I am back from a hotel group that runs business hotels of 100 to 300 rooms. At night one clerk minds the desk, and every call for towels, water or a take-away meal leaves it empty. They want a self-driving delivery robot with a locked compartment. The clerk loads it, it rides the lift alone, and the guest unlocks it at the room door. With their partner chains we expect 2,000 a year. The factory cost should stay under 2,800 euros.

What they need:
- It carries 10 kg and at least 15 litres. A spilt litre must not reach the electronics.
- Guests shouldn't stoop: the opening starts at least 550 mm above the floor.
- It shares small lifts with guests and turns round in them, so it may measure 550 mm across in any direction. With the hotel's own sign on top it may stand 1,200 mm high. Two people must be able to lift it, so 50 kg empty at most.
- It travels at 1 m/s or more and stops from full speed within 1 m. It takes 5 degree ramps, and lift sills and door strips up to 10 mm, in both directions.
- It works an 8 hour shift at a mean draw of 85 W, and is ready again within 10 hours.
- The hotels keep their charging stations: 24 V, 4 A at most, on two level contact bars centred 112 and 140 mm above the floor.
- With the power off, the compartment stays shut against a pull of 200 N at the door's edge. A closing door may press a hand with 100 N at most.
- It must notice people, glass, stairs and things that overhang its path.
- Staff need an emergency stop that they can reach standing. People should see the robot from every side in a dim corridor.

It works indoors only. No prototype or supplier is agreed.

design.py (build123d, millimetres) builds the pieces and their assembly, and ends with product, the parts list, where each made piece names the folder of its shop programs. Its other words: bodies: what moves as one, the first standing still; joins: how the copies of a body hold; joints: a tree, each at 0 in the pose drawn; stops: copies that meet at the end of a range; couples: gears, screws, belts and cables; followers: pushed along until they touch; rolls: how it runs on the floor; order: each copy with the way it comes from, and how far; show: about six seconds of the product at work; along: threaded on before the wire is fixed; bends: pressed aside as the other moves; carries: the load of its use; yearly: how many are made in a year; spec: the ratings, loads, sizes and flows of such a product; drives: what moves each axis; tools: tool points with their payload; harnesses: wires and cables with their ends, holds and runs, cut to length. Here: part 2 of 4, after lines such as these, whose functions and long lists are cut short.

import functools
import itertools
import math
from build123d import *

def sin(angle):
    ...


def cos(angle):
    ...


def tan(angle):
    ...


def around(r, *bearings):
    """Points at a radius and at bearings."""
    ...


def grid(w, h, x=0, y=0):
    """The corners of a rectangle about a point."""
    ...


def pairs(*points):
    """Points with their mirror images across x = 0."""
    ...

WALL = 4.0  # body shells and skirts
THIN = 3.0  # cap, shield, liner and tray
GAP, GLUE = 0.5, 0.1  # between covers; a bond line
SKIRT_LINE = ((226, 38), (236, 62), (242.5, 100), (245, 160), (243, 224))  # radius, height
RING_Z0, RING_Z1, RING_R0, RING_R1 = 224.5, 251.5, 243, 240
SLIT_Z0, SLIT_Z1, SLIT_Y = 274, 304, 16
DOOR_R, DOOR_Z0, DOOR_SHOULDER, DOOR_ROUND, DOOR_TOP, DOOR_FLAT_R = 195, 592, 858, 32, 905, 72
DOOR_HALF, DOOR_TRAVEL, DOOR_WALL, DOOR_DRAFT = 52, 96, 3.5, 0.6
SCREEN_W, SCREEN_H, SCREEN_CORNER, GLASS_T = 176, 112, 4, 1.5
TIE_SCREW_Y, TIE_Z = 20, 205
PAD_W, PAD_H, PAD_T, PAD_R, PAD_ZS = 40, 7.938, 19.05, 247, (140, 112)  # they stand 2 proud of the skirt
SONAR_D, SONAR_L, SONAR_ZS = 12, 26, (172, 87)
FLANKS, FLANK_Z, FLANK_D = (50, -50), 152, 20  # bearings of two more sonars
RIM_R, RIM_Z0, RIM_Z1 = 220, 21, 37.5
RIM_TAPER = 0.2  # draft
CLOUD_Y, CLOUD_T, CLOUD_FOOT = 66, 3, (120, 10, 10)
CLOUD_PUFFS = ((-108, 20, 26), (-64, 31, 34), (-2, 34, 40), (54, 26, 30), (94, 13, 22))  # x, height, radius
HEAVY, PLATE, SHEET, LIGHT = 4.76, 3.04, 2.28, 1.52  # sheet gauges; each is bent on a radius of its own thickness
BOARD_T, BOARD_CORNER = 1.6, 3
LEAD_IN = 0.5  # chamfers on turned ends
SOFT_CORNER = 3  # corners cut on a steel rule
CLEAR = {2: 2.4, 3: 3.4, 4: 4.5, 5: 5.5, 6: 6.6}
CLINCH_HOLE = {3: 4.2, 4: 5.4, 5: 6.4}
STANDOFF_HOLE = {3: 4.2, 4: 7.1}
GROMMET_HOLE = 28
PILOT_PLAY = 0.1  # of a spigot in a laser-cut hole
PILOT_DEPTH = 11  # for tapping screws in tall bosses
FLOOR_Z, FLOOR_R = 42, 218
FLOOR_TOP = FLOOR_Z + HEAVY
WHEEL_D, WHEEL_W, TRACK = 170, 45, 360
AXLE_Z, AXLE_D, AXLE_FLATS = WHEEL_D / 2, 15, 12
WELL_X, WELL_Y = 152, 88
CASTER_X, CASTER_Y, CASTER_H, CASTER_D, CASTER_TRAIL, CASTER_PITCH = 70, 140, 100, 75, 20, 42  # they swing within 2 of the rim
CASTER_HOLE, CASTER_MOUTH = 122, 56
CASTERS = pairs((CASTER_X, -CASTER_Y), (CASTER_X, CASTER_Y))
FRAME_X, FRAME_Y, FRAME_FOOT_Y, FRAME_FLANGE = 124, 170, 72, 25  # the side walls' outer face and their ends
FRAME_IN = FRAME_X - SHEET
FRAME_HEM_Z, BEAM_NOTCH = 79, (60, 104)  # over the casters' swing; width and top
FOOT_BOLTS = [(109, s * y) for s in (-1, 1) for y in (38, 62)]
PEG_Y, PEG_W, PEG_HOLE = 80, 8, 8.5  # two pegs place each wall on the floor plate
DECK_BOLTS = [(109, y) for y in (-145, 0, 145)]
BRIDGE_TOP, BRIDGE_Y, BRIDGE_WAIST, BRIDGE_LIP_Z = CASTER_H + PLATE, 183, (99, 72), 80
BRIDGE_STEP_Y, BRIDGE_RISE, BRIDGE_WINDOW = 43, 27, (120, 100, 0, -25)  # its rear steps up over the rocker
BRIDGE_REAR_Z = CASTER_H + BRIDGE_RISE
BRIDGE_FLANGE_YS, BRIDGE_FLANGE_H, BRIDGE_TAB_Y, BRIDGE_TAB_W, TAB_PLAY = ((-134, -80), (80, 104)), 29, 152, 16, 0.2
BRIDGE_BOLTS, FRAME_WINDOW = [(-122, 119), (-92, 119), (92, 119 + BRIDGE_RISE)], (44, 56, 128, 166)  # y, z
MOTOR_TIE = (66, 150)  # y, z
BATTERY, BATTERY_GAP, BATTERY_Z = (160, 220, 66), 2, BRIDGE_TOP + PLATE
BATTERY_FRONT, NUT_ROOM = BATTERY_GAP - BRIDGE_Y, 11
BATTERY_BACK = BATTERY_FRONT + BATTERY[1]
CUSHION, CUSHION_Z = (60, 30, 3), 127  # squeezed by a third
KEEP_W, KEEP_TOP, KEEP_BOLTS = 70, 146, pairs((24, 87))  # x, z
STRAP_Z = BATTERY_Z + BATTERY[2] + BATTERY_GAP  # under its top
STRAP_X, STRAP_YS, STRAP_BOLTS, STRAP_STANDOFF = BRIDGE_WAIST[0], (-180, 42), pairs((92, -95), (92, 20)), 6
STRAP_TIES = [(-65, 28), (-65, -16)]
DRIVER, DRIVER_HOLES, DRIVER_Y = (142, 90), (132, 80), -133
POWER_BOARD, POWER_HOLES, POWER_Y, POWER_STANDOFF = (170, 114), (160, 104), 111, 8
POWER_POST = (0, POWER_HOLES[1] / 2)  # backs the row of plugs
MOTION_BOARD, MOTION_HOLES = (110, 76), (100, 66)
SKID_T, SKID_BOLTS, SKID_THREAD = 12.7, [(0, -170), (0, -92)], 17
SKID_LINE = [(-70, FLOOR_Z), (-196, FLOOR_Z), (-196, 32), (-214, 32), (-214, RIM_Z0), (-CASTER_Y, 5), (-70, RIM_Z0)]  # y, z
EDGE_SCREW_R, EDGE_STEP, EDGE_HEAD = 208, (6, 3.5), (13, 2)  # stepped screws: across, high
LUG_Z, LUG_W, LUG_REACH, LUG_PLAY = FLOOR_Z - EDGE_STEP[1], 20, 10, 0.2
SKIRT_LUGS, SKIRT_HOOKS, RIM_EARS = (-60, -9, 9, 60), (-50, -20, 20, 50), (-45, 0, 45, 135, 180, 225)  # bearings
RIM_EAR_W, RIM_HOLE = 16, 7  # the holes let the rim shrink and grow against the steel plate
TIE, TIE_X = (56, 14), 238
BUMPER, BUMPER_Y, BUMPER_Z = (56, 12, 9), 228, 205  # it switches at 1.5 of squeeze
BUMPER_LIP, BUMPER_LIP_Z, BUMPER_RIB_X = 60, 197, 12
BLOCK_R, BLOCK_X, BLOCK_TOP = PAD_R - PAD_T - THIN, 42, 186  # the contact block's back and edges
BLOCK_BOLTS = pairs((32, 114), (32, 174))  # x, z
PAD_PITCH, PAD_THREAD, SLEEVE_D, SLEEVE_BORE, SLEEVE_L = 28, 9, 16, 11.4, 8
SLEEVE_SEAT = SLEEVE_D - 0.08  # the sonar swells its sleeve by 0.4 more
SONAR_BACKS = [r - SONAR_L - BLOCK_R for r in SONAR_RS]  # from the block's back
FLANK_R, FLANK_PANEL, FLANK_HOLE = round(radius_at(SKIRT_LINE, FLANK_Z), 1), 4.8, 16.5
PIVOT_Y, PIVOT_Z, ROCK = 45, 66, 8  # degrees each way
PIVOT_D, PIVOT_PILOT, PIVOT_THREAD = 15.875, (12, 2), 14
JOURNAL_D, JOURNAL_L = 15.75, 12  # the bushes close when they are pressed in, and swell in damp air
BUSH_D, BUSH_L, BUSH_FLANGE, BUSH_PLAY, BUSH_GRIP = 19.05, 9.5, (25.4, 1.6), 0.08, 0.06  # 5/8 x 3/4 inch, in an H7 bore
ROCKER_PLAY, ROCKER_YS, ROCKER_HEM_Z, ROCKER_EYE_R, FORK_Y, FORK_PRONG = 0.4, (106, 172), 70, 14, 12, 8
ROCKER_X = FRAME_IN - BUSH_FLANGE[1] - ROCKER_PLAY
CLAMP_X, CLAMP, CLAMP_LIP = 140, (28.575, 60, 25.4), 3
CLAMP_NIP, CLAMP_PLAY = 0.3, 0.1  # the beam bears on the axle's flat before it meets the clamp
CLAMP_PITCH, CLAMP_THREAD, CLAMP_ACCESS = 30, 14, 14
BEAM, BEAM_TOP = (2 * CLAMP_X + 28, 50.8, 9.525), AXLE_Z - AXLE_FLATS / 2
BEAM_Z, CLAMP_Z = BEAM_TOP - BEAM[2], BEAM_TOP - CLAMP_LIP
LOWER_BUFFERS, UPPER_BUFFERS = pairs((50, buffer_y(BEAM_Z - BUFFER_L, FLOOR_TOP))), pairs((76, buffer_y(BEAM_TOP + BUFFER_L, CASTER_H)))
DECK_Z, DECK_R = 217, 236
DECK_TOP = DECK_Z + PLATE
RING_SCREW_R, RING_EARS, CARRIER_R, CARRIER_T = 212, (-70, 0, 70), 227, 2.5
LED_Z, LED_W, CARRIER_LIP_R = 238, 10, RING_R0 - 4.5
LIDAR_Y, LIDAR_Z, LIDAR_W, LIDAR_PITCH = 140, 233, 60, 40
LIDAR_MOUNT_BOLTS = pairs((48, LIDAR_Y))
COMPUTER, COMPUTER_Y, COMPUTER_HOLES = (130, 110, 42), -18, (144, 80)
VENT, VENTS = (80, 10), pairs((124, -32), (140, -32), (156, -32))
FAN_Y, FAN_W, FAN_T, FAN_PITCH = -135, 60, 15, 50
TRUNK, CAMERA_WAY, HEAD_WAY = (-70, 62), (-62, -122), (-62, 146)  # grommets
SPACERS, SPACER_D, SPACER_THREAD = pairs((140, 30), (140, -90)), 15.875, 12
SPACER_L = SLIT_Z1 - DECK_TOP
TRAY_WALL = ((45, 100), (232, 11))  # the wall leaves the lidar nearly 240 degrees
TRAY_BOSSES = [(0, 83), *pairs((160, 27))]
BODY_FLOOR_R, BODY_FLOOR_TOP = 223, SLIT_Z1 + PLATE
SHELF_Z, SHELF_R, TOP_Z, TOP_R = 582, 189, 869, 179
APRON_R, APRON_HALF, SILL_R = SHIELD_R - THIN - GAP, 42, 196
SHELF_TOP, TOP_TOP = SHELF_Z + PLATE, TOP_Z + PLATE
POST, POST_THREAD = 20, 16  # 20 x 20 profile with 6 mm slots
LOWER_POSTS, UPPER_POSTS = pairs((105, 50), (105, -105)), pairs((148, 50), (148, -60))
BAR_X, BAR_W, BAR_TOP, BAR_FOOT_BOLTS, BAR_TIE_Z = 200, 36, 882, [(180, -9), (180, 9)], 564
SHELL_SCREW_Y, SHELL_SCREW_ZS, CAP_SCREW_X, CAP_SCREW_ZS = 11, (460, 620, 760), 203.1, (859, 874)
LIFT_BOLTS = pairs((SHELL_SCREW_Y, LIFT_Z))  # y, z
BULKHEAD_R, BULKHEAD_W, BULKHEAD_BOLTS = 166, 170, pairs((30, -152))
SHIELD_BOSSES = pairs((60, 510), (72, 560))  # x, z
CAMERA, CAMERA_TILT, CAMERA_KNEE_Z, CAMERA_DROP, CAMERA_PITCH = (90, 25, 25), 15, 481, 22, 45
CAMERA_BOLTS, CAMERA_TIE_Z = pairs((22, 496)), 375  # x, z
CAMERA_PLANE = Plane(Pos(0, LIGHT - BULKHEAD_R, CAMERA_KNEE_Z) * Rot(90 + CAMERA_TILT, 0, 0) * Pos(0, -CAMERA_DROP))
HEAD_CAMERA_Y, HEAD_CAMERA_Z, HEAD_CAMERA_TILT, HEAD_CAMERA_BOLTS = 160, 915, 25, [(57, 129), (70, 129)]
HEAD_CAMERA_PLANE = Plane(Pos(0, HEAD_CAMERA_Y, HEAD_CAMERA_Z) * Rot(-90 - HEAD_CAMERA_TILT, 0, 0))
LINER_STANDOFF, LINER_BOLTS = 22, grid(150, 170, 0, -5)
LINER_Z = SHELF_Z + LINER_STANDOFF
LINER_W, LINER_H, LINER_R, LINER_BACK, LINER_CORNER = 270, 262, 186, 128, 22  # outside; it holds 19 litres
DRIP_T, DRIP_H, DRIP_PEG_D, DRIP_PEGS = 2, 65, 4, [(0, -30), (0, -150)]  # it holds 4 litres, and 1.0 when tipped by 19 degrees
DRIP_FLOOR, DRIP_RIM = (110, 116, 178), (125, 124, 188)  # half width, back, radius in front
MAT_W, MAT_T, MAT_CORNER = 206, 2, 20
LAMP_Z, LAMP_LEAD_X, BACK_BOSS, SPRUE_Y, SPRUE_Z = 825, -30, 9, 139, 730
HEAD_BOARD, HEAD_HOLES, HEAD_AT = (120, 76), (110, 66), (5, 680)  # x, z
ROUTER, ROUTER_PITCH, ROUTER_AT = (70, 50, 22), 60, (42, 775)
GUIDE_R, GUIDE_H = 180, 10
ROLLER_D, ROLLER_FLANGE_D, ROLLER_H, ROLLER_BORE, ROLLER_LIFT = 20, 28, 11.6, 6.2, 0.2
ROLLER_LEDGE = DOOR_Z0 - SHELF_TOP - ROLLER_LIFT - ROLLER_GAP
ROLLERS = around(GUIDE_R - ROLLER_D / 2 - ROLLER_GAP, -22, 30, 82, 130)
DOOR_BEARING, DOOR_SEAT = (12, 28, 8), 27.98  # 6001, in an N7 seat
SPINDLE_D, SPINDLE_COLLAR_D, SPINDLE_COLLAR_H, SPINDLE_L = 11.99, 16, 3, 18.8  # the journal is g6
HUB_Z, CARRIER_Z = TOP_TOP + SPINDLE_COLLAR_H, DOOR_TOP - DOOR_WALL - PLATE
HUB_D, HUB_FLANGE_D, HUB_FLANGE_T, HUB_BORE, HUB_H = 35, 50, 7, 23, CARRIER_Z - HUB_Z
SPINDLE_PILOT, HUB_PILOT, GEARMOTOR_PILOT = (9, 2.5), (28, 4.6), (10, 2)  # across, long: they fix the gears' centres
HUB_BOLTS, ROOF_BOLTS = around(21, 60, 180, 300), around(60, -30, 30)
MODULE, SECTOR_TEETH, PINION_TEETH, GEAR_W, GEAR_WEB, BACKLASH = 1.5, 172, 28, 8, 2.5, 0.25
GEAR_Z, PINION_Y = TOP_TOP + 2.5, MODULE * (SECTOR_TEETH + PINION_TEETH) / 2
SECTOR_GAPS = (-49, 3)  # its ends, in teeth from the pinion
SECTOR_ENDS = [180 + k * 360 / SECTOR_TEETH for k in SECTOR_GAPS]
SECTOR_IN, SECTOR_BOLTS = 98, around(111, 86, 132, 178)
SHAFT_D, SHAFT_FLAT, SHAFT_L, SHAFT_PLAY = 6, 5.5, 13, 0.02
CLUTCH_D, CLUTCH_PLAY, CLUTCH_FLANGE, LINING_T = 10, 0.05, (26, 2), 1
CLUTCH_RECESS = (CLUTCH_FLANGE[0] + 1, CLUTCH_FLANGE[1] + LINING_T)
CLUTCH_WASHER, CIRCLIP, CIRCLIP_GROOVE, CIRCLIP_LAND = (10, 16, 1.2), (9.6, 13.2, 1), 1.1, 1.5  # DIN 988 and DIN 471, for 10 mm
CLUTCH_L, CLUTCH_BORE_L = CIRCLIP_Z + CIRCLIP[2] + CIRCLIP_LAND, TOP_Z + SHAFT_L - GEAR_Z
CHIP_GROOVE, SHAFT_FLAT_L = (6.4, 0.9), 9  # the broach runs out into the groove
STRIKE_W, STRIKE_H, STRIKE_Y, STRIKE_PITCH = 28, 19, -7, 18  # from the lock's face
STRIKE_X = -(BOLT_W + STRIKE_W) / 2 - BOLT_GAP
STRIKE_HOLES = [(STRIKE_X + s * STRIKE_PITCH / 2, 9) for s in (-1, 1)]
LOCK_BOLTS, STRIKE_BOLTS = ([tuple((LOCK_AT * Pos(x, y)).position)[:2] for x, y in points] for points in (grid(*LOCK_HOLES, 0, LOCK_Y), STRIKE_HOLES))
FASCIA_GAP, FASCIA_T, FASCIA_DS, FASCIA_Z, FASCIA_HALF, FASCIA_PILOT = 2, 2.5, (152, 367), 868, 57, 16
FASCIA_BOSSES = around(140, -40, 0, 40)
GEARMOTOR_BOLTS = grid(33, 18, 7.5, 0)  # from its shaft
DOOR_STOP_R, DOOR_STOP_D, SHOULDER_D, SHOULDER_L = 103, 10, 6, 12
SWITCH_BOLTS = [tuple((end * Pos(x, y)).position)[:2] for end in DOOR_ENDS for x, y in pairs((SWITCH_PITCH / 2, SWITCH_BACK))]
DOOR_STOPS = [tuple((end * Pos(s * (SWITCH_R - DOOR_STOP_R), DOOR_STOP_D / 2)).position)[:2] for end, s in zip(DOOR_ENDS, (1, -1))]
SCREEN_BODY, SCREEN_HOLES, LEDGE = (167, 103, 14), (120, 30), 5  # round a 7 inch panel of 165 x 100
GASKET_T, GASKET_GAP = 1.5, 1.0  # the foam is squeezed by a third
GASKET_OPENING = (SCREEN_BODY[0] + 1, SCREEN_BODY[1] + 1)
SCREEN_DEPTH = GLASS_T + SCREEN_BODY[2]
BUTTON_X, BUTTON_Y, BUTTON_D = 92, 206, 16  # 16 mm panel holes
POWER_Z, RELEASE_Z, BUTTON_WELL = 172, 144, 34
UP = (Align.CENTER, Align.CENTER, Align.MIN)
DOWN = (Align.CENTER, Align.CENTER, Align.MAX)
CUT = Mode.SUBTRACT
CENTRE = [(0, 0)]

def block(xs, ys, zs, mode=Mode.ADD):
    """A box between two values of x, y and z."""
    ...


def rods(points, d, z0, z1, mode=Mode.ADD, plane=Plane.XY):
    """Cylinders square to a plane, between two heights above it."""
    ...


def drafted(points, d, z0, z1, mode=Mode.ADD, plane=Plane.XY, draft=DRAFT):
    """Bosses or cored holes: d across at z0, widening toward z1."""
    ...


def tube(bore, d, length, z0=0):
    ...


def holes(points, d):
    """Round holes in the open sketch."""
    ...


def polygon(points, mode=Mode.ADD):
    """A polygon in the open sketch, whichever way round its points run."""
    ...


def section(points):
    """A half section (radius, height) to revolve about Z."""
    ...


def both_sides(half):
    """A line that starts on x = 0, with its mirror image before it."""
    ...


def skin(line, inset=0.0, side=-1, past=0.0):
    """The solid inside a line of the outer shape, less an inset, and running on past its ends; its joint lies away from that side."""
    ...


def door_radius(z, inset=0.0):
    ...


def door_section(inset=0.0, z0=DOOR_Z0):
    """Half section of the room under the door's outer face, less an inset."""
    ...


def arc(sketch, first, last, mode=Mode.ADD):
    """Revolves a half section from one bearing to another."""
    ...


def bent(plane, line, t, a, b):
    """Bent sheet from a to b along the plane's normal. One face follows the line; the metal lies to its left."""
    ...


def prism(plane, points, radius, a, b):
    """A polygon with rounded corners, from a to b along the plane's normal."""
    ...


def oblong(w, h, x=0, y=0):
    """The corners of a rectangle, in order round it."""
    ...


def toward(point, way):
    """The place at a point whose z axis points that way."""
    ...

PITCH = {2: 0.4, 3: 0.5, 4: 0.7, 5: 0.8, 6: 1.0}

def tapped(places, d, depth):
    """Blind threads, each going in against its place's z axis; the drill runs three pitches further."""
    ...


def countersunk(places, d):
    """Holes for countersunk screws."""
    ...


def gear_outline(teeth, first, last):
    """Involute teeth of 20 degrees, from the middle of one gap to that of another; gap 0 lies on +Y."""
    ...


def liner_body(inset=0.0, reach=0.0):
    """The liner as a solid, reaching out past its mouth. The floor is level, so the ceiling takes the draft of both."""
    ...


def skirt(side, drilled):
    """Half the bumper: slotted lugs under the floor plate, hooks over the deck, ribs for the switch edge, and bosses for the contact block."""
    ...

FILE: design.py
FLANK_SONARS = [Rot(0, 0, a) * Pos(0, -FLANK_R, FLANK_Z) * Plane.XZ.location for a in FLANKS]


def make_front_skirt(drilled=True):
    r, head = FLANK_HOLE / 2, FLANK_D / 2
    with BuildPart() as seat:
        revolve(section([(0, 1), (head + 1, 1), (r, r - head), (r, -FLANK_PANEL), (0, -FLANK_PANEL)]), Axis.Z)
    with BuildPart() as part:
        add(skirt(-1, drilled))
        for place in FLANK_SONARS:
            drafted(CENTRE, FLANK_D + 4, -FLANK_PANEL, -WALL / 2, plane=Plane(place), draft=60)  # a flat for the nut
            if drilled:
                add(seat.part.moved(place), mode=CUT)
    return part.part


def button_well(grow=0.0):
    """The well that guards the power and release buttons."""
    with BuildPart() as part:
        with BuildSketch(Plane((BUTTON_X, BUTTON_Y - grow, (POWER_Z + RELEASE_Z) / 2), x_dir=(0, 0, 1), z_dir=(0, 1, 0))):
            SlotCenterToCenter(POWER_Z - RELEASE_Z, BUTTON_WELL + 2 * grow)
        extrude(amount=45, taper=-2)
    return part.part


def make_rear_skirt(drilled=True):
    with BuildPart() as well:
        add(button_well(THIN))
        add(skin(SKIRT_LINE, 1, 1), mode=Mode.INTERSECT)
    with BuildPart() as part:
        add(skirt(1, drilled))
        add(well.part)
        add(button_well(), mode=CUT)
        rods([(BUTTON_X, z) for z in (POWER_Z, RELEASE_Z)], BUTTON_D + 0.3, -BUTTON_Y - 1, 10 - BUTTON_Y, CUT, Plane.XZ)
    return part.part


def make_skirt_tie():
    with BuildPart() as part:
        with BuildSketch():
            RectangleRounded(*TIE, 3)
            holes(pairs((TIE_SCREW_Y, 0)), 3)
        extrude(amount=PLATE)
    return part.part


def make_ring_diffuser():
    """Half the light ring."""
    under = RING_Z1 - THIN
    with BuildPart() as part:
        arc(section([(RING_R0 - 3.5, RING_Z0), (RING_R0, RING_Z0), (RING_R1, RING_Z1), (CARRIER_R - 3, RING_Z1),
                     (CARRIER_R - 3, under), (RING_R1 - 3.2, under)]), -89.95, 89.95)
        with BuildSketch(Plane.XY.offset(under)):  # ears
            with Locations(*[Rot(0, 0, a) * Pos(0, -RING_SCREW_R - 4) for a in RING_EARS]):
                RectangleRounded(14, 22, 5)
            holes(around(RING_SCREW_R, *RING_EARS), CLEAR[4])
        extrude(amount=THIN)
    return part.part


def make_ring_carrier():
    """Half the white trough that carries the LED strip behind the diffuser."""
    top, inner = RING_Z1 - THIN, CARRIER_R - CARRIER_T
    lean = (top - RING_Z0 - CARRIER_T) * tan(0.6)
    with BuildPart() as part:
        arc(section([(inner, RING_Z0), (CARRIER_LIP_R, RING_Z0), (CARRIER_LIP_R, RING_Z0 + CARRIER_T),
                     (CARRIER_R, RING_Z0 + CARRIER_T), (CARRIER_R - lean, top), (inner - 0.3, top)]), -89, 89)
        with BuildSketch(Plane.XY.offset(top - CARRIER_T)):
            with Locations(*[Rot(0, 0, a) * Pos(0, -RING_SCREW_R - 3.5) for a in RING_EARS]):
                RectangleRounded(13, 21, 1)
        extrude(amount=CARRIER_T)
        drafted(around(RING_SCREW_R, *RING_EARS), 9, DECK_TOP, top - 1, draft=0.6)
        drafted(around(RING_SCREW_R, *RING_EARS), CLEAR[4], top, DECK_TOP, CUT, draft=0.6)
    return part.part


def make_lower_rim():
    """The dark rim under the skirt, stiff enough to span the wheels without an ear."""
    tip, out, root = EDGE_SCREW_R - 7, FLOOR_R, LUG_Z - 6  # the ears leave the skirt its travel
    with BuildPart() as ear:
        arc(section([(tip + RIM_TAPER, FLOOR_Z), (tip, LUG_Z), (out - 3, LUG_Z), (out - 0.5, root), (out, root), (out - RIM_TAPER, FLOOR_Z)]), -3, 3)
        with BuildSketch(Plane.XZ):
            side = [(RIM_EAR_W / 2 - RIM_TAPER, root), (RIM_EAR_W / 2, RIM_Z1), (RIM_EAR_W / 2 - RIM_TAPER, FLOOR_Z)]
            polygon(side + [(-x, z) for x, z in side[::-1]])
        extrude(amount=RIM_R, mode=Mode.INTERSECT)
    with BuildPart() as part:
        revolve(section([(RIM_R - 2.6, RIM_Z0), (RIM_R, RIM_Z0), (RIM_R - RIM_TAPER, RIM_Z1), (RIM_R - 3, RIM_Z1)]), Axis.Z)
        with Locations(*[Rot(0, 0, a) for a in RIM_EARS]):
            add(ear.part)
        drafted(around(EDGE_SCREW_R, *RIM_EARS), RIM_HOLE, LUG_Z, FLOOR_Z, CUT)
    return part.part


def make_lidar_tray():
    """Floor and back wall of the lidar's slit."""
    (x0, y0), (x1, y1) = TRAY_WALL
    floor = SLIT_Z0 - THIN

    def before(shift):
        return both_sides([(0, 260), (x1, 259), (x1, y1 + shift), (x0, y0 + shift)])

    with BuildPart() as part:
        with BuildSketch(Plane.XY.offset(floor)):
            polygon(before(-3.6))
            with Locations(*[(x, y + 8) for x, y in TRAY_BOSSES]):
                RectangleRounded(14, 30, 5)
        extrude(amount=THIN)
        for z, front, back in ((SLIT_Z0, 0, -3.4), (SLIT_Z1, -0.6, -2.8)):
            with BuildSketch(Plane.XY.offset(z)):
                polygon([(x, y + shift) for shift, way in ((front, 1), (back, -1)) for x, y in [(-x1, y1), (-x0, y0), (x0, y0), (x1, y1)][::way]])
        loft(ruled=True)
        drafted(CENTRE, 2 * (BODY_FLOOR_R + 0.5), SLIT_Z1 + 1, floor - 1, Mode.INTERSECT, draft=9)
        add(prism(Plane.XY, oblong(LIDAR_W + 2, LIDAR_W + 2, 0, LIDAR_Y), 8, floor, SLIT_Z0), mode=CUT)
        drafted(TRAY_BOSSES, 7, SLIT_Z1, SLIT_Z0, draft=0.6)
        drafted(TRAY_BOSSES, 2.7, SLIT_Z1 - PILOT_DEPTH, SLIT_Z1, CUT, draft=0.6)
        drafted(TRAY_BOSSES, 3.8, SLIT_Z1 - PILOT_DEPTH, floor, CUT, draft=0.6)
    return part.part


def make_cloud_sign():
    """The hotel's cloud, which stands behind the screen."""
    with BuildPart() as part:
        with BuildSketch() as outline:
            for x, y, r in CLOUD_PUFFS:
                with Locations((x, y)):
                    Circle(r)
            polygon([(x, y) for (x, _, _), ys in ((CLOUD_PUFFS[0], (20, -5)), (CLOUD_PUFFS[-1], (-5, 20))) for y in ys])
            polygon(oblong(400, 40, 0, -20), CUT)
            fillet(outline.vertices(), 3)
        extrude(amount=CLOUD_T)
    return part.part


def make_cloud_foot():
    with BuildPart() as part:
        Box(*CLOUD_FOOT)
    return part.part


# ================================================================ chassis
def turned_round(points):
    """Points together with those half a turn away."""
    return [(s * x, s * y) for s in (1, -1) for x, y in points]


FLOOR_THREADS = turned_round(around(EDGE_SCREW_R, *SKIRT_LUGS)) + around(EDGE_SCREW_R, *RIM_EARS)
FRONT_CASTER_BOLTS, REAR_CASTER_BOLTS = ([p for x, y in pair for p in grid(CASTER_PITCH, CASTER_PITCH, x, y)] for pair in (CASTERS[:2], CASTERS[2:]))
CLAMP_BOLTS = grid(2 * CLAMP_X, CLAMP_PITCH)
POWER_STUDS = [(x, POWER_Y + y) for x, y in (*grid(*POWER_HOLES), POWER_POST)]
STRAP_STUDS = grid(*MOTION_HOLES) + grid(*DRIVER_HOLES, 0, DRIVER_Y)
RING_BOLTS = turned_round(around(RING_SCREW_R, *RING_EARS))
COMPUTER_BOLTS = grid(*COMPUTER_HOLES, 0, COMPUTER_Y)
FAN_BOLTS = grid(FAN_PITCH, FAN_PITCH, 0, FAN_Y)
DECK_NUTS = RING_BOLTS + COMPUTER_BOLTS + LIDAR_MOUNT_BOLTS
BODY_FLOOR_NUTS = turned_round(BAR_FOOT_BOLTS) + BULKHEAD_BOLTS


def make_floor_plate():
    with BuildPart() as part:
        with BuildSketch() as outline:
            Circle(FLOOR_R)
            with Locations(*pairs((WELL_X + 50, 0))):
                Rectangle(100, 2 * WELL_Y, mode=CUT)
            fillet([v for v in outline.vertices() if abs(abs(v.Y) - WELL_Y) < 0.1], 5)
            holes(CASTERS, CASTER_HOLE)
            for x, y in CASTERS:
                with Locations(Pos(x, y) * Rot(0, 0, math.degrees(math.atan2(y, x))) * Pos(CASTER_HOLE / 2, 0)):
                    Rectangle(CASTER_MOUTH, CASTER_MOUTH, mode=CUT)
            holes(turned_round(FOOT_BOLTS) + SKID_BOLTS, CLEAR[5])
            holes(grid(FRAME_X + FRAME_IN, 2 * PEG_Y), PEG_HOLE)
            holes(CLAMP_BOLTS, CLAMP_ACCESS)  # a motor is unclamped from below
            holes(FLOOR_THREADS, 4)
        extrude(amount=HEAVY)
    return part.part


def make_frame_wall():
    """A channel on edge between floor plate and deck, cut away where the casters swing and the beam passes. It has the holes for either side."""
    toe, web = FRAME_X - FRAME_FLANGE, (FRAME_IN - 1, FRAME_X + 1)
    peg = both_sides([(0, FRAME_HEM_Z + 1), (PEG_W / 2, FRAME_HEM_Z), (PEG_W / 2, FLOOR_Z + 1.5), (PEG_W / 2 - 1, FLOOR_Z + 0.5)])
    with BuildPart() as part:
        add(bent(Plane.XZ, [(toe, FLOOR_TOP), (FRAME_X, FLOOR_TOP), (FRAME_X, DECK_Z), (toe, DECK_Z)], SHEET, -FRAME_Y, FRAME_Y))
        add(prism(Plane.YZ, oblong(BEAM_NOTCH[0], 2 * BEAM_NOTCH[1]), 10, 0, 200), mode=CUT)
        for s in (-1, 1):
            add(prism(Plane.YZ, oblong(200, 2 * FRAME_HEM_Z, s * (FRAME_FOOT_Y + 100)), 2, 0, 200), mode=CUT)
            add(prism(Plane.YZ, [(y + s * PEG_Y, z) for y, z in peg], 0, FRAME_IN, FRAME_X))
            add(prism(Plane.YZ, [(s * y, z) for y, z in oblong(*FRAME_WINDOW)], 12, *web), mode=CUT)
            for z in (BRIDGE_TOP, BRIDGE_TOP + BRIDGE_RISE):
                seat = oblong(BRIDGE_TAB_W + TAB_PLAY, PLATE + TAB_PLAY, s * BRIDGE_TAB_Y, z - (PLATE + TAB_PLAY) / 2)
                add(prism(Plane.YZ, seat, 0, *web), mode=CUT)
            for beside in (-1, 1):  # a bridge for the motor lead's tie
                add(prism(Plane.YZ, oblong(3, 8, s * MOTOR_TIE[0] + beside * 4, MOTOR_TIE[1]), 1, *web), mode=CUT)
        rods(pairs(*BRIDGE_BOLTS), CLEAR[5], *web, CUT, Plane.YZ)
        rods(pairs((PIVOT_Y, PIVOT_Z)), PIVOT_PILOT[0] + PILOT_PLAY, *web, CUT, Plane.YZ)
        rods(FOOT_BOLTS, CLINCH_HOLE[5], FLOOR_Z, FLOOR_TOP + 5, CUT)
        rods(DECK_BOLTS, CLINCH_HOLE[5], DECK_Z - 5, DECK_TOP, CUT)
    return part.part


def make_caster_bridge():
    """Carries the front casters and the pack, and the power board on its step. Its tabs bear in slots of the walls; its lip backs the skid."""
    flat, (x, y), step = FRAME_IN - 2 * PLATE - 2, BRIDGE_WAIST, BRIDGE_REAR_Z + PLATE
    line = [(BRIDGE_Y, step), (BRIDGE_STEP_Y, step), (BRIDGE_STEP_Y, BRIDGE_TOP), (-BRIDGE_Y, BRIDGE_TOP), (-BRIDGE_Y, FLOOR_TOP + TAB_PLAY)]
    with BuildPart() as part:
        add(bent(Plane.YZ, line, PLATE, -x, x))
        for s, z, ys in zip((-1, 1), (CASTER_H, BRIDGE_REAR_Z), BRIDGE_FLANGE_YS):
            add(prism(Plane.XZ, oblong(x, BRIDGE_LIP_Z, s * (SKID_T + x / 2), BRIDGE_LIP_Z / 2), 8, FRAME_Y, BRIDGE_Y + 1), mode=CUT)
            add(prism(Plane.XY, oblong(2 * flat, FRAME_Y - y, 0, s * (FRAME_Y + y) / 2), 0, z, z + PLATE))
            add(prism(Plane.XY, oblong(2 * FRAME_X + 2, BRIDGE_TAB_W, 0, s * BRIDGE_TAB_Y), 1, z, z + PLATE))
            add(bent(Plane.XZ, [(-FRAME_IN, z + BRIDGE_FLANGE_H), (-FRAME_IN, z), (FRAME_IN, z), (FRAME_IN, z + BRIDGE_FLANGE_H)],
                     PLATE, *[-at for at in ys]))
        for points, d in ((FRONT_CASTER_BOLTS, CLINCH_HOLE[5]), (POWER_STUDS, STANDOFF_HOLE[3]), (STRAP_BOLTS, 4)):
            rods(points, d, CASTER_H, step, CUT)
        add(prism(Plane.XY, oblong(*BRIDGE_WINDOW), 20, CASTER_H, BRIDGE_TOP), mode=CUT)
        rods(BRIDGE_BOLTS, CLINCH_HOLE[5], -FRAME_X, FRAME_X, CUT, Plane.YZ)
        rods(KEEP_BOLTS, 4, BRIDGE_Y - 5, BRIDGE_Y + 1, CUT, Plane.XZ)
    return part.part


def make_rocker(reamed=True):
    """A channel over the rear casters, whose cheeks reach forward past the shaft and fork over the beam's edge."""
    (front, rear), top, x = ROCKER_YS, CASTER_H + HEAVY, ROCKER_X
    eye = [(PIVOT_Y + s * BUSH_D / 2, PIVOT_Z - ROCKER_EYE_R) for s in (-1, 1)]
    cheek = [(FORK_Y, BEAM_Z - FORK_PRONG), *eye, (front, ROCKER_HEM_Z), (rear, ROCKER_HEM_Z), (rear, top + 5), (front, top + 5),
             (front, top - 2 * HEAVY - 4), (FORK_Y, BEAM_TOP + FORK_PRONG)]
    with BuildPart() as part:
        add(bent(Plane.XZ, [(x, FLOOR_TOP), (x, top), (-x, top), (-x, FLOOR_TOP)], HEAVY, 0, -BRIDGE_Y))
        add(prism(Plane.YZ, cheek, 3, -FRAME_X, FRAME_X), mode=Mode.INTERSECT)
        block((-FRAME_X, FRAME_X), (0, BEAM[1] / 2), (BEAM_Z - TAB_PLAY, BEAM_TOP), CUT)
        rods(REAR_CASTER_BOLTS, 5, CASTER_H, top, CUT)
        if reamed:
            rods([(PIVOT_Y, PIVOT_Z)], BUSH_D, -FRAME_X, FRAME_X, CUT, Plane.YZ)
    return part.part


def make_rocker_shaft():
    """Bright bar with a turned journal for each bush. Its pilots sit in the walls, and its shoulders space them."""
    end, middle = FRAME_IN + PIVOT_PILOT[1], FRAME_IN - JOURNAL_L
    ramp = [(0, middle), (JOURNAL_D / 2, middle), (PIVOT_D / 2, middle - LEAD_IN)]
    with BuildPart() as part:
        Cylinder(JOURNAL_D / 2, 2 * FRAME_IN)
        chamfer(part.edges().filter_by(GeomType.CIRCLE), LEAD_IN)
        revolve(section(ramp + [(r, -z) for r, z in ramp[::-1]]), Axis.Z)
        Cylinder(PIVOT_PILOT[0] / 2, 2 * end)
        chamfer([part.edges().sort_by(Axis.Z)[k] for k in (0, -1)], LEAD_IN / 2)
        tapped([toward((0, 0, s * end), (0, 0, s)) for s in (-1, 1)], 6, PIVOT_THREAD)
    return part.part


def make_axle_clamp():
    """Holds a motor's axle down on the beam; its lips straddle the beam, and so set the wheel square."""
    across = (-CLAMP[0], CLAMP[0])
    with BuildPart() as part:
        with Locations((0, 0, CLAMP_Z)):
            Box(*CLAMP, align=UP)
        for w, z in ((BEAM[1] + CLAMP_PLAY, BEAM_TOP + CLAMP_NIP), (AXLE_D + CLAMP_PLAY, BEAM_TOP + AXLE_FLATS)):
            block(across, (-w / 2, w / 2), (CLAMP_Z, z), CUT)
        tapped([toward((0, s * CLAMP_PITCH / 2, BEAM_TOP + CLAMP_NIP), (0, 0, -1)) for s in (-1, 1)], 6, CLAMP_THREAD)
    return part.part


def make_axle_beam():
    """Carries both motors and the rocker's buffers."""
    with BuildPart() as part:
        Box(*BEAM)
        rods(CLAMP_BOLTS, CLEAR[6], -BEAM[2], BEAM[2], CUT)
        rods(LOWER_BUFFERS + UPPER_BUFFERS, 6, -BEAM[2], BEAM[2], CUT)
    return part.part


def make_sill_skid(drilled=True):
    """Clears a level floor. Door first, it rides up a sill ahead of the front casters, and leaves them 5 mm to climb."""
    with BuildPart() as part:
        add(prism(Plane.YZ, SKID_LINE, 3, -SKID_T / 2, SKID_T / 2))
        if drilled:
            tapped([Pos(x, y, FLOOR_Z) for x, y in SKID_BOLTS], 5, SKID_THREAD)
    return part.part


def make_battery_tray():
    """Carries the pack's whole underside over the casters' nuts, which lie sunk in its holes, and stops it at the rear."""
    front, rear = STRAP_BOLTS[0][1] - 10, STRAP_BOLTS[2][1] + 10
    with BuildPart() as part:
        add(bent(Plane.YZ, [(BATTERY_FRONT, 0), (BATTERY_BACK + PLATE, 0), (BATTERY_BACK + PLATE, 24)], PLATE, -BATTERY[0] / 2, BATTERY[0] / 2))
        add(prism(Plane.XY, oblong(2 * STRAP_X, rear - front, 0, (rear + front) / 2), 5, 0, PLATE))
        rods(FRONT_CASTER_BOLTS, NUT_ROOM, 0, PLATE, CUT)
        rods(STRAP_BOLTS, CLEAR[4], 0, PLATE, CUT)
    return part.part


def make_battery_strap():
    """A tunnel for the pack; it carries the servo driver, and the motion board on the robot's axis."""
    x, h = BATTERY[0] / 2 + GAP, STRAP_Z - BATTERY_Z
    with BuildPart() as part:
        add(bent(Plane.XZ, [(-STRAP_X, 0), (-x, 0), (-x, h), (x, h), (x, 0), (STRAP_X, 0)], LIGHT, *[-y for y in STRAP_YS]))
        rods(STRAP_BOLTS, CLEAR[4], 0, LIGHT, CUT)
        rods(STRAP_STUDS, STANDOFF_HOLE[3], h, h + LIGHT, CUT)
        for (u, v), s in itertools.product(STRAP_TIES, (-1, 1)):  # bridges for cable ties
            add(prism(Plane.XY, oblong(3, 8, u + s * 3.5, v), 1, h, h + LIGHT), mode=CUT)
    return part.part


def make_battery_keep():
    """With the front skirt and this plate off, two screws each, the pack is unplugged and slides out."""
    with BuildPart() as part:
        add(prism(Plane.XY, oblong(KEEP_W, KEEP_TOP - BRIDGE_LIP_Z, 0, (KEEP_TOP + BRIDGE_LIP_Z) / 2), 4, 0, PLATE))
        rods(KEEP_BOLTS, CLEAR[4], 0, PLATE, CUT)
    return part.part


def make_battery_cushion():
    with BuildPart() as part:
        with BuildSketch():
            RectangleRounded(*CUSHION[:2], SOFT_CORNER)
        extrude(amount=CUSHION[2])
    return part.part


def make_contact_block():
    """Insulates two charging pads and holds two sonars in cups, so that a finger can't push them in; y is the height, z points outward."""
    seat = THIN - SLEEVE_L
    with BuildPart() as part:
        add(prism(Plane.XY, both_sides([(0, 74), (14, 76), (18, 102), (BLOCK_X, 104), (BLOCK_X, BLOCK_TOP)]), 4, 0, THIN))
        for z, back in zip(SONAR_ZS, SONAR_BACKS):
            cup = [(0, z)]
            drafted(cup, SLEEVE_D + 4, back - 2.5, 0)
            rods(cup, SLEEVE_SEAT, seat, seat + THIN, CUT)
            drafted(cup, SLEEVE_SEAT, seat + THIN, THIN, CUT)
            drafted(cup, SONAR_D + 2, back, seat, CUT)
            rods(cup, SONAR_D - 3, back - 2.5, back, CUT)
        rods(BLOCK_BOLTS + pairs(*[(PAD_PITCH / 2, z) for z in PAD_ZS]), CLEAR[3], 0, THIN, CUT)
        for z in PAD_ZS:  # each tab is screwed straight onto its pad, with no plastic in the joint
            add(prism(Plane.XY, oblong(14, 10, 0, z), 1.5, 0, THIN), mode=CUT)
    return part.part


def make_charging_pad():
    with BuildPart() as part:
        Box(PAD_W, PAD_H, PAD_T, align=UP)
        tapped([toward((x, y, 0), (0, 0, -1)) for x, y in pairs((PAD_PITCH / 2, 0)) + CENTRE], 3, PAD_THREAD)
    return part.part


def make_sonar_sleeve():
    return tube(SLEEVE_BORE, SLEEVE_D, SLEEVE_L)


# ================================================================ deck and tower
def make_deck():
    """A lip at each end backs a switch edge."""
    drop = BUMPER_LIP_Z - DECK_Z
    with BuildPart() as part:
        with BuildSketch() as outline:
            Circle(DECK_R)
            with Locations((0, -BUMPER_Y), (0, BUMPER_Y)):
                RectangleRounded(BUMPER_LIP + 8, 20, 1.5, mode=CUT)
            fillet([v for v in outline.vertices() if abs(v.Y) > BUMPER_Y], 3)
        extrude(amount=PLATE)
        add(bent(Plane.YZ, [(BUMPER_Y, drop), (BUMPER_Y, PLATE), (-BUMPER_Y, PLATE), (-BUMPER_Y, drop)], PLATE, -BUMPER_LIP / 2, BUMPER_LIP / 2))
        for points, d in ((turned_round(DECK_BOLTS), CLEAR[5]), (SPACERS, CLEAR[6]), (DECK_NUTS, CLINCH_HOLE[4]), (FAN_BOLTS, CLINCH_HOLE[3]),
                          ([(0, FAN_Y)], FAN_W - 6), ([TRUNK], GROMMET_HOLE)):
            rods(points, d, 0, PLATE, CUT)
    return part.part


def make_lidar_mount():
    x, h, toe = LIDAR_W / 2 + 4, LIDAR_Z - DECK_TOP - LIGHT, LIDAR_MOUNT_BOLTS[1][0] + 9
    with BuildPart() as part:
        add(bent(Plane.XZ, [(-toe, 0), (-x, 0), (-x, h), (x, h), (x, 0), (toe, 0)], LIGHT, -25, 25))
        rods([(x, 0) for x, _ in LIDAR_MOUNT_BOLTS], CLEAR[4], 0, LIGHT, CUT)
        rods(pairs((LIDAR_PITCH / 2, 0)), CLEAR[3], h, h + LIGHT, CUT)
    return part.part


def make_deck_spacer():
    with BuildPart() as part:
        Cylinder(SPACER_D / 2, SPACER_L, align=UP)
        chamfer(part.edges().filter_by(GeomType.CIRCLE), LEAD_IN)
        tapped([toward((0, 0, 0), (0, 0, -1)), Pos(0, 0, SPACER_L)], 6, SPACER_THREAD)
    return part.part


def make_body_floor():
    """Its underside is the roof of the lidar's slit."""
    with BuildPart() as part:
        with BuildSketch():
            Circle(BODY_FLOOR_R)
            holes(SPACERS + LOWER_POSTS, CLEAR[6])
            holes(BODY_FLOOR_NUTS, CLINCH_HOLE[4])
            holes(TRAY_BOSSES, 3.8)
            holes([TRUNK, CAMERA_WAY], GROMMET_HOLE)
            with Locations(*VENTS):  # warm air rises here; no electric part lies under them
                SlotOverall(*VENT, rotation=90, mode=CUT)
        extrude(amount=PLATE)
    return part.part


def post_profile():
    """The corners of the 20 x 20 profile, once round."""
    h = POST / 2
    side = [(h, 1 - h), (h, -3), (h - 1.8, -3), (h - 1.8, -5.5), (h - 3.2, -5.5), (4, -2.7)]
    side += [(x, -y) for x, y in side[::-1]]
    return [(x * round(cos(a)) - y * round(sin(a)), x * round(sin(a)) + y * round(cos(a))) for a in (0, 90, 180, 270) for x, y in side]


def post(length):
    with BuildPart() as part:
        with BuildSketch():
            polygon(post_profile())
            holes(CENTRE, 6 - PITCH[6])
        extrude(amount=length)
        rods(CENTRE, 6, 0, POST_THREAD, CUT)
        rods(CENTRE, 6, length - POST_THREAD, length, CUT)
    return part.part


def make_lower_post():
    return post(SHELF_Z - BODY_FLOOR_TOP)


def make_upper_post():
    return post(TOP_Z - SHELF_TOP)

def make_seam_bar():
    """Stands behind the seam, outside the door's sweep; both shells, the cap and a lifting strap are screwed to it."""
    neck = SHELL_SCREW_ZS[-1] + 20
    with BuildPart() as part:
        add(bent(Plane.XZ, [(BAR_X - 30, BODY_FLOOR_TOP), (BAR_X, BODY_FLOOR_TOP), (BAR_X, BAR_TOP + 5)], PLATE, -BAR_W, BAR_W))
        add(prism(Plane.YZ, both_sides([(0, 280), (BAR_W / 2, 290), (BAR_W / 2, neck), (9, neck + 30), (9, BAR_TOP)]), 3, 150, 220), mode=Mode.INTERSECT)
        rods(BAR_FOOT_BOLTS, CLEAR[4], SLIT_Z1, BODY_FLOOR_TOP + 5, CUT)
        threads = pairs(*[(SHELL_SCREW_Y, z) for z in SHELL_SCREW_ZS]) + [(0, z) for z in (BAR_TIE_Z, *CAP_SCREW_ZS)]
        rods(threads, 3, BAR_X - 5, BAR_X + 1, CUT, Plane.YZ)
        rods(LIFT_BOLTS, 4, BAR_X - 5, BAR_X + 1, CUT, Plane.YZ)
    return part.part


def make_bulkhead():
    """Braces the lower tower, and carries shield and camera."""
    y, web = -BULKHEAD_R, (BULKHEAD_R - 3, BULKHEAD_R + 1)
    with BuildPart() as part:
        add(bent(Plane.YZ, [(y + 23, SHELF_Z), (y, SHELF_Z), (y, BODY_FLOOR_TOP), (y + 23, BODY_FLOOR_TOP)], LIGHT, -BULKHEAD_W / 2, BULKHEAD_W / 2))
        add(prism(Plane.XZ, oblong(104, 46, 0, CAMERA_KNEE_Z - 27), 5, *web), mode=CUT)
        add(prism(Plane.XZ, oblong(80, 70, 0, 370), 15, *web), mode=CUT)
        for s in (-1, 1):  # room for the rollers' nuts, and a bridge for the camera lead's tie
            add(prism(Plane.XZ, oblong(60, 20, s * 78, SHELF_Z), 3, 100, web[1]), mode=CUT)
            add(prism(Plane.XZ, oblong(3, 8, CAMERA_WAY[0] + s * 4, CAMERA_TIE_Z), 1, *web), mode=CUT)
        rods(SHIELD_BOSSES, 3.8, *web, CUT, Plane.XZ)
        rods(CAMERA_BOLTS, CLINCH_HOLE[3], *web, CUT, Plane.XZ)
        rods(BULKHEAD_BOLTS, CLEAR[4], SLIT_Z1, BODY_FLOOR_TOP + 5, CUT)
        rods(BULKHEAD_BOLTS, CLINCH_HOLE[4], SHELF_Z - 5, SHELF_TOP, CUT)
    return part.part


def make_camera_bracket():
    """Tips the depth camera toward the floor."""
    y, leg = LIGHT - BULKHEAD_R, CAMERA_DROP + 10
    with BuildPart() as part:
        add(bent(Plane.YZ, [(y, CAMERA_KNEE_Z + 24), (y, CAMERA_KNEE_Z), (y + leg * sin(CAMERA_TILT), CAMERA_KNEE_Z - leg * cos(CAMERA_TILT))], LIGHT, -29, 29))
        rods(CAMERA_BOLTS, CLEAR[3], BULKHEAD_R - 5, BULKHEAD_R, CUT, Plane.XZ)
        rods(pairs((CAMERA_PITCH / 2, 0)), CLEAR[3], -3, 1, CUT, CAMERA_PLANE)
    return part.part


def make_head_camera_bracket():
    """Stands beside the door's pinion, and holds the second camera above it."""
    lean, top = tan(HEAD_CAMERA_TILT), HEAD_CAMERA_Z + 9
    knee = HEAD_CAMERA_Y - (HEAD_CAMERA_Z - TOP_TOP) * lean
    x0, x1 = HEAD_CAMERA_BOLTS[0][0] - 7, HEAD_CAMERA_BOLTS[1][0] + 6
    with BuildPart() as part:
        add(bent(Plane.YZ, [(knee - 17, TOP_TOP), (knee, TOP_TOP), (knee + (top - TOP_TOP) * lean, top)], LIGHT, x0, x1))
        add(prism(HEAD_CAMERA_PLANE, [(x0, -20), (x0, -9), (x1, 34), (x1, -20)], 0, -3, 1), mode=CUT)
        add(prism(HEAD_CAMERA_PLANE, [(-29, -9), (x0, -9), (x0, 36), (26, 12), (-29, 9)], 0, -LIGHT, 0))
        rods(HEAD_CAMERA_BOLTS, CLEAR[3], TOP_TOP, TOP_TOP + LIGHT, CUT)
        rods(pairs((CAMERA_PITCH / 2, 0)), CLEAR[3], -3, 1, CUT, HEAD_CAMERA_PLANE)
    return part.part


def make_shelf():
    """Carries liner and door rollers; a tab at each side ties the seam bars, and an apron closes the door's slot behind the shield."""
    x, tie = BAR_X - PLATE, BAR_TIE_Z - SHELF_Z
    with BuildPart() as part:
        Cylinder(SHELF_R, PLATE, align=UP)
        arc(section(oblong(20, PLATE, APRON_R - 10, PLATE / 2)), -APRON_HALF, APRON_HALF)
        add(bent(Plane.XZ, [(x, tie - 9), (x, PLATE), (-x, PLATE), (-x, tie - 9)], PLATE, -15, 15))
        rods([(0, tie)], CLEAR[3], -BAR_X, BAR_X, CUT, Plane.YZ)
        for points, d in ((LOWER_POSTS + UPPER_POSTS, CLEAR[6]), (BULKHEAD_BOLTS, CLEAR[4]), (ROLLERS, 5),
                          (LINER_BOLTS, STANDOFF_HOLE[4]), ([HEAD_WAY], GROMMET_HOLE)):
            rods(points, d, 0, PLATE, CUT)
    return part.part


def make_top_plate():
    with BuildPart() as part:
        with BuildSketch():
            Circle(TOP_R)
            holes(UPPER_POSTS, CLEAR[6])
            holes(CENTRE, SPINDLE_PILOT[0] + PILOT_PLAY)
            holes([(0, PINION_Y)], GEARMOTOR_PILOT[0] + PILOT_PLAY)
            holes([(x, PINION_Y + y) for x, y in GEARMOTOR_BOLTS], CLEAR[3])
            holes(HEAD_CAMERA_BOLTS + LOCK_BOLTS, CLINCH_HOLE[3])
            holes(FASCIA_BOSSES, CLEAR[3])
            holes([HEAD_WAY], GROMMET_HOLE)
            holes(SWITCH_BOLTS, 2)
            holes(DOOR_STOPS, 5)
        extrude(amount=PLATE)
    return part.part


# ================================================================ compartment and door drive
HEAD_BOLTS = grid(*HEAD_HOLES, *HEAD_AT)
ROUTER_BOLTS = [(ROUTER_AT[0], ROUTER_AT[1] + s * ROUTER_PITCH / 2) for s in (-1, 1)]
LINER_SCREWS = [Pos(x, y, LINER_Z + THIN) for x, y in LINER_BOLTS]


def make_liner(drilled=True):
    """The compartment, open toward the door; its back carries the head board and the router."""
    with BuildPart() as part:
        add(liner_body(0, 5))
        add(liner_body(THIN, 10), mode=CUT)
        rods(CENTRE, 2 * LINER_R, SHELF_Z, DOOR_TOP, Mode.INTERSECT)
        drafted(HEAD_BOLTS + ROUTER_BOLTS, 6, -LINER_BACK - BACK_BOSS, 1 - LINER_BACK, plane=Plane.XZ, draft=2)
        drafted(HEAD_BOLTS + ROUTER_BOLTS, 2.05, -LINER_BACK, -LINER_BACK - BACK_BOSS, CUT, Plane.XZ, 1.6)
        drafted([(0, SPRUE_Z)], 4.2, -SPRUE_Y, 1 - LINER_BACK, plane=Plane.XZ, draft=2)  # the sprue's stub
        rods([(LAMP_LEAD_X, LAMP_Z)], 9, 5 - LINER_BACK, -1 - LINER_BACK, CUT, Plane.XZ)
        if drilled:
            countersunk(LINER_SCREWS, 4)
            rods(DRIP_PEGS, DRIP_PEG_D + 1, LINER_Z, LINER_Z + THIN, CUT)
    return part.part


def drip_body(inset=0.0):
    """The drip tray as a solid; its sides flare for the mould, but are too steep for a card to slide out: it has to be picked up."""
    with BuildPart() as part:
        for (x, back, _), z in ((DRIP_FLOOR, 0), (DRIP_RIM, DRIP_H)):
            with BuildSketch(Plane.XY.offset(z)):
                with Locations((0, back - 200)):
                    RectangleRounded(2 * (x - 1.2 * inset), 400 - 2 * inset, 14 - inset)
        loft(ruled=True)
        Cone(DRIP_FLOOR[2] - 1.1 * inset, DRIP_RIM[2] - 1.1 * inset, DRIP_H, align=UP, mode=Mode.INTERSECT)
        if inset:
            split(bisect_by=Plane.XY.offset(inset))
        fillet(part.edges().group_by(Axis.Z)[0], 4 - inset)
    return part.part


def make_drip_tray():
    """Catches spills and small things, and lifts out over the sill to be washed. Two pegs keep it off the door."""
    with BuildPart() as part:
        add(drip_body())
        add(drip_body(DRIP_T), mode=CUT)
        drafted(DRIP_PEGS, DRIP_PEG_D, -THIN, 0, draft=3)
    return part.part


MAT_OUTLINE = both_sides([*around(DRIP_FLOOR[2] - 5, 0, 19), (MAT_W / 2, 40 - DRIP_FLOOR[2]), (MAT_W / 2, DRIP_FLOOR[1] - 5)])


def make_liner_mat():
    return prism(Plane.XY, MAT_OUTLINE, MAT_CORNER, 0, MAT_T)


def make_door_guide():
    """Stiffens the leaf's lower edge and passes along the rollers; its ends are eased to pick them up."""
    top = DOOR_Z0 + GUIDE_H
    r0, r1 = door_radius(DOOR_Z0, DOOR_WALL + GLUE), door_radius(top, DOOR_WALL + GLUE)
    with BuildPart() as part:
        arc(section([(GUIDE_R, DOOR_Z0), (r0, DOOR_Z0), (r1, top), (r1 - 2.2, top), (r0 - 2.5, DOOR_Z0 + 2.5),
                     (GUIDE_R + 2.6, DOOR_Z0 + 2.5), (GUIDE_R + 2.4, top), (GUIDE_R + 0.1, top)]), -DOOR_HALF, DOOR_HALF)
        for s in (-1, 1):
            ease = around(GUIDE_R + 1.2, s * (DOOR_HALF + 0.2)) + around(GUIDE_R - 1, s * (DOOR_HALF + 0.2), s * (DOOR_HALF - 3))
            add(prism(Plane.XY, ease, 0, DOOR_Z0, top), mode=CUT)
    return part.part


def make_door_roller():
    """The door hangs from its hub; when it is leant on, this flange steadies the guide from below and the tread from inside."""
    ledge, r, bore = ROLLER_LEDGE, ROLLER_D / 2, ROLLER_BORE / 2
    with BuildPart() as part:
        revolve(section([(bore, 0), (bore + 2.2, 0), (bore + 2.3, ledge - GEAR_WEB), (ROLLER_FLANGE_D / 2, ledge - GEAR_WEB),
                         (ROLLER_FLANGE_D / 2, ledge - 0.6), (r + 2, ledge), (r, ledge), (r - 0.1, ROLLER_H), (r - 2.1, ROLLER_H),
                         (r - 2.2, ledge), (bore + 2.3, ledge), (bore + 2.2, ROLLER_H), (bore, ROLLER_H)]), Axis.Z)
    return part.part


def make_door_spindle():
    """Journal for two 6001 bearings, tapped M6 right through; a washer clamps their inner rings onto the collar."""
    with BuildPart() as part:
        Cylinder(SPINDLE_COLLAR_D / 2, SPINDLE_COLLAR_H, align=UP)
        Cylinder(SPINDLE_D / 2, SPINDLE_L, align=UP)
        rods(CENTRE, SPINDLE_PILOT[0], -SPINDLE_PILOT[1], 0)
        chamfer([part.edges().sort_by(Axis.Z)[k] for k in (0, -1)], LEAD_IN)
        rods(CENTRE, 6, -SPINDLE_PILOT[1], SPINDLE_L, CUT)
    return part.part


def make_door_hub():
    """Seat for two 6001 bearings; the door's weight rests on them by the shoulder. Its pilot centres carrier and leaf."""
    with BuildPart() as part:
        Cylinder(HUB_D / 2, HUB_H, align=UP)
        rods(CENTRE, HUB_FLANGE_D, HUB_H - HUB_FLANGE_T, HUB_H)
        rods(CENTRE, HUB_PILOT[0], HUB_H, HUB_H + HUB_PILOT[1])
        chamfer(part.edges().sort_by(Axis.Z)[-1], LEAD_IN)
        rods(CENTRE, HUB_BORE, 0, HUB_H + HUB_PILOT[1], CUT)
        rods(CENTRE, DOOR_SEAT, 0, 2 * DOOR_BEARING[2], CUT)
        chamfer(part.edges().group_by(Axis.Z)[0], LEAD_IN)
        rods(HUB_BOLTS, 4, HUB_H - HUB_FLANGE_T, HUB_H, CUT)
    return part.part


def make_door_carrier():
    """Joins the hub to the leaf's roof in front, and to the toothed sector and the lock's strike behind."""
    outline = around(72, -42, 0, 42) + around(50, 66) + around(121, 79, 106, 132, 158, 185) + around(38, 215, 280)
    with BuildPart() as part:
        add(prism(Plane.XY, outline, 6, 0, PLATE))
        add(prism(Plane.XY, around(48, 118, 98) + around(100, 91, 125), 6, 0, PLATE), mode=CUT)
        for points, d in ((CENTRE, HUB_PILOT[0] + PILOT_PLAY), (HUB_BOLTS + STRIKE_BOLTS, CLEAR[4]), (ROOF_BOLTS, CLINCH_HOLE[4]), (SECTOR_BOLTS, 3.8)):
            rods(points, d, 0, PLATE, CUT)
    return part.part


def make_lock_strike():
    """Hangs under the carrier, and meets the bolt with its edge."""
    top, edge = CARRIER_Z - TOP_TOP, STRIKE_X + STRIKE_W / 2
    with BuildPart() as part:
        add(bent(Plane.YZ, [(STRIKE_Y + STRIKE_W, top), (STRIKE_Y, top), (STRIKE_Y, top - STRIKE_H)], PLATE, edge - STRIKE_W, edge))
        rods(STRIKE_HOLES, 4, top - PLATE, top, CUT)
    return part.part


def make_door_sector():
    first, last = SECTOR_ENDS
    rim, boss = MODULE * (SECTOR_TEETH / 2 - 1.25) - 2, CARRIER_Z - GEAR_Z
    with BuildPart() as part:
        extrude(gear_outline(SECTOR_TEETH, *SECTOR_GAPS), amount=GEAR_W, dir=(0, 0, 1))
        drafted(CENTRE, 2 * SECTOR_IN, 0, GEAR_W, CUT)
        arc(section([(SECTOR_IN + 2.6, GEAR_WEB), (rim - 0.1, GEAR_WEB), (rim, GEAR_W), (SECTOR_IN + 2.5, GEAR_W)]), first + 1.3, last - 1.3, CUT)
        drafted(SECTOR_BOLTS, 7.5, boss, GEAR_WEB)
        drafted(SECTOR_BOLTS, 2.7, boss - PILOT_DEPTH, boss, CUT, draft=0.6)
        drafted(SECTOR_BOLTS, 4, boss - PILOT_DEPTH, 0, CUT)
    return part.part


def d_shaft(z0, z1, play=0.0):
    with BuildPart() as part:
        rods(CENTRE, SHAFT_D + 2 * play, z0, z1)
        block((SHAFT_FLAT - SHAFT_D / 2 + play, SHAFT_D), (-SHAFT_D, SHAFT_D), (z0, z1), CUT)
    return part.part


def make_door_pinion():
    """Rides on the clutch hub, pressed onto the lining in its recess."""
    with BuildPart() as part:
        extrude(gear_outline(PINION_TEETH, 0, PINION_TEETH).rotate(Axis.Z, 180 / PINION_TEETH), amount=GEAR_W, dir=(0, 0, 1))
        rods(CENTRE, CLUTCH_D, 0, GEAR_W, CUT)
        rods(CENTRE, CLUTCH_RECESS[0], 0, CLUTCH_RECESS[1], CUT)
    return part.part


def make_clutch_hub():
    """Fits a 6 mm D shaft, and is screwed onto its tip by the floor of the bore. Flange and circlip hold the spring's force within the hub."""
    with BuildPart() as part:
        rods(CENTRE, CLUTCH_FLANGE[0], 0, CLUTCH_FLANGE[1])
        rods(CENTRE, CLUTCH_D - CLUTCH_PLAY, 0, CLUTCH_L)
        chamfer(part.edges().sort_by(Axis.Z)[-1], LEAD_IN / 2)
        add(tube(CIRCLIP[0], CLUTCH_D, CIRCLIP_GROOVE, CLUTCH_L - CIRCLIP_LAND - CIRCLIP_GROOVE), mode=CUT)
        add(d_shaft(0, CLUTCH_BORE_L, SHAFT_PLAY), mode=CUT)
        rods(CENTRE, CHIP_GROOVE[0], CLUTCH_BORE_L - CHIP_GROOVE[1], CLUTCH_BORE_L, CUT)
        rods(CENTRE, CLEAR[3], 0, CLUTCH_L, CUT)
    return part.part


def make_fascia():
    """Lies under the leaf's roof, and covers the door drive from the top plate's edge to behind the cap's lip while the door is open."""
    outer = DOOR_WALL + FASCIA_GAP
    with BuildPart() as bosses:
        drafted(FASCIA_BOSSES, 6, TOP_TOP, DOOR_TOP, draft=0.6)
        arc(door_section(outer + 1), -FASCIA_HALF, FASCIA_HALF, Mode.INTERSECT)
    with BuildPart() as part:
        arc(door_section(outer) - door_section(outer + FASCIA_T), -FASCIA_HALF, FASCIA_HALF)
        add(tube(*FASCIA_DS, DOOR_TOP - FASCIA_Z, FASCIA_Z), mode=Mode.INTERSECT)
        add(bosses.part)
        drafted(FASCIA_BOSSES, 2, TOP_TOP + FASCIA_PILOT, TOP_TOP, CUT, draft=0.6)
    return part.part


def make_door_stop():
    """A rubber sleeve on a shoulder screw."""
    return tube(SHOULDER_D, DOOR_STOP_D, SHOULDER_L)


def make_screen_bracket():
    """A stirrup that bears under the cap and draws the screen onto its gasket."""
    x = SCREEN_W / 2 + 1
    with BuildPart() as part:
        add(bent(Plane.XZ, [(-x, -LEDGE), (-x, -SCREEN_DEPTH - LIGHT), (x, -SCREEN_DEPTH - LIGHT), (x, -LEDGE)], LIGHT, -24, 24))
        rods(grid(*SCREEN_HOLES), CLEAR[3], -SCREEN_DEPTH - LIGHT, -SCREEN_DEPTH, CUT)
    return part.part


def make_screen_gasket():
    with BuildPart() as part:
        with BuildSketch():
            RectangleRounded(SCREEN_W, SCREEN_H, SCREEN_CORNER)
            RectangleRounded(*GASKET_OPENING, SOFT_CORNER, mode=CUT)
        extrude(amount=GASKET_T)
    return part.part


# ================================================================ boards
def bare_board(size, pitch, *posts):
    with BuildPart() as part:
        with BuildSketch():
            RectangleRounded(*size, BOARD_CORNER)
            holes([*grid(*pitch), *posts], 3.2)
        extrude(amount=BOARD_T)
    return part.part


def make_power_board():
    return bare_board(POWER_BOARD, POWER_HOLES, POWER_POST)


def make_motion_board():
    return bare_board(MOTION_BOARD, MOTION_HOLES)


def make_head_board():
    return bare_board(HEAD_BOARD, HEAD_HOLES)


# ================================================================ bought units
# The hub motor's parts stand about the wheel's middle, z pointing out of the robot.
RIM_D, MAGNET_D, STATOR_D, STACK, STATOR_TEETH, MAGNETS = 132, 115, 105, (-8, 12), 27, 30
MOTOR_BEARING, MOTOR_BEARING_ZS = (15, 32, 9), (-21, 10)  # 6002
COVER_Z, COVER_BOLTS = -17, around(61.5, *range(0, 360, 60))
COVER_SPIGOT = (MAGNET_D - 5, MAGNET_D - 0.04, 2)  # bore, across, long
AXLE_END = CLAMP_X - CLAMP[0] / 2 - TRACK / 2


def make_motor_axle():
    """Hollow for the leads, with two flats for the clamp."""
    with BuildPart() as part:
        rods(CENTRE, AXLE_D, AXLE_END, 18.5)
        rods(CENTRE, 19, MOTOR_BEARING_ZS[0] + MOTOR_BEARING[2], MOTOR_BEARING_ZS[1])
        chamfer(part.edges().sort_by(Axis.Z)[0], LEAD_IN)
        for s in (-1, 1):
            block((-10, 10), (s * AXLE_FLATS / 2, s * 10), (AXLE_END, AXLE_END + CLAMP[0]), CUT)
        rods(CENTRE, 8.5, AXLE_END, -3, CUT)
        rods([(0, -6.5)], 6, 0, 12, CUT, Plane.YZ)
    return part.part


def make_motor_stator():
    with BuildPart() as part:
        with BuildSketch(Plane.XY.offset(STACK[0])):
            Circle(36)
            with PolarLocations(44, STATOR_TEETH):
                Rectangle(18, 4.5)
            with PolarLocations(52, STATOR_TEETH):
                Rectangle(3, 10)
            Circle(STATOR_D / 2, mode=Mode.INTERSECT)
            Circle(30, mode=CUT)
        extrude(amount=STACK[1] - STACK[0])
        add(tube(19, 62, 4, 1))
        add(tube(19, 27, 10, -2))
    return part.part


def make_motor_winding():
    with BuildPart() as part:
        with Locations((0, 0, sum(STACK) / 2)), PolarLocations(43.5, STATOR_TEETH):
            Box(12, 8.2, STACK[1] - STACK[0] + 6)
            Box(12, 4.5, STACK[1] - STACK[0], mode=CUT)
        add(tube(77, 83, 2, STACK[0] - 4))
    return part.part


def make_motor_encoder():
    """Ring board with three Hall sensors and the encoder's read head."""
    with BuildPart() as part:
        add(tube(46, 70, BOARD_T, STACK[0] - BOARD_T))
        with Locations((0, 0, STACK[0] - BOARD_T)), PolarLocations(29, 4, 0, 120):
            Box(6, 5, 1.5, align=DOWN)
    return part.part


def make_motor_magnets():
    """The magnets on their steel ring, which carries the flux from pole to pole."""
    with BuildPart() as part:
        add(tube(STATOR_D + 1.2, MAGNET_D, STACK[1] - STACK[0], STACK[0]))
        with PolarLocations(STATOR_D / 2 + 1, MAGNETS):
            Box(2.6, 1, 40, mode=CUT)
    return part.part
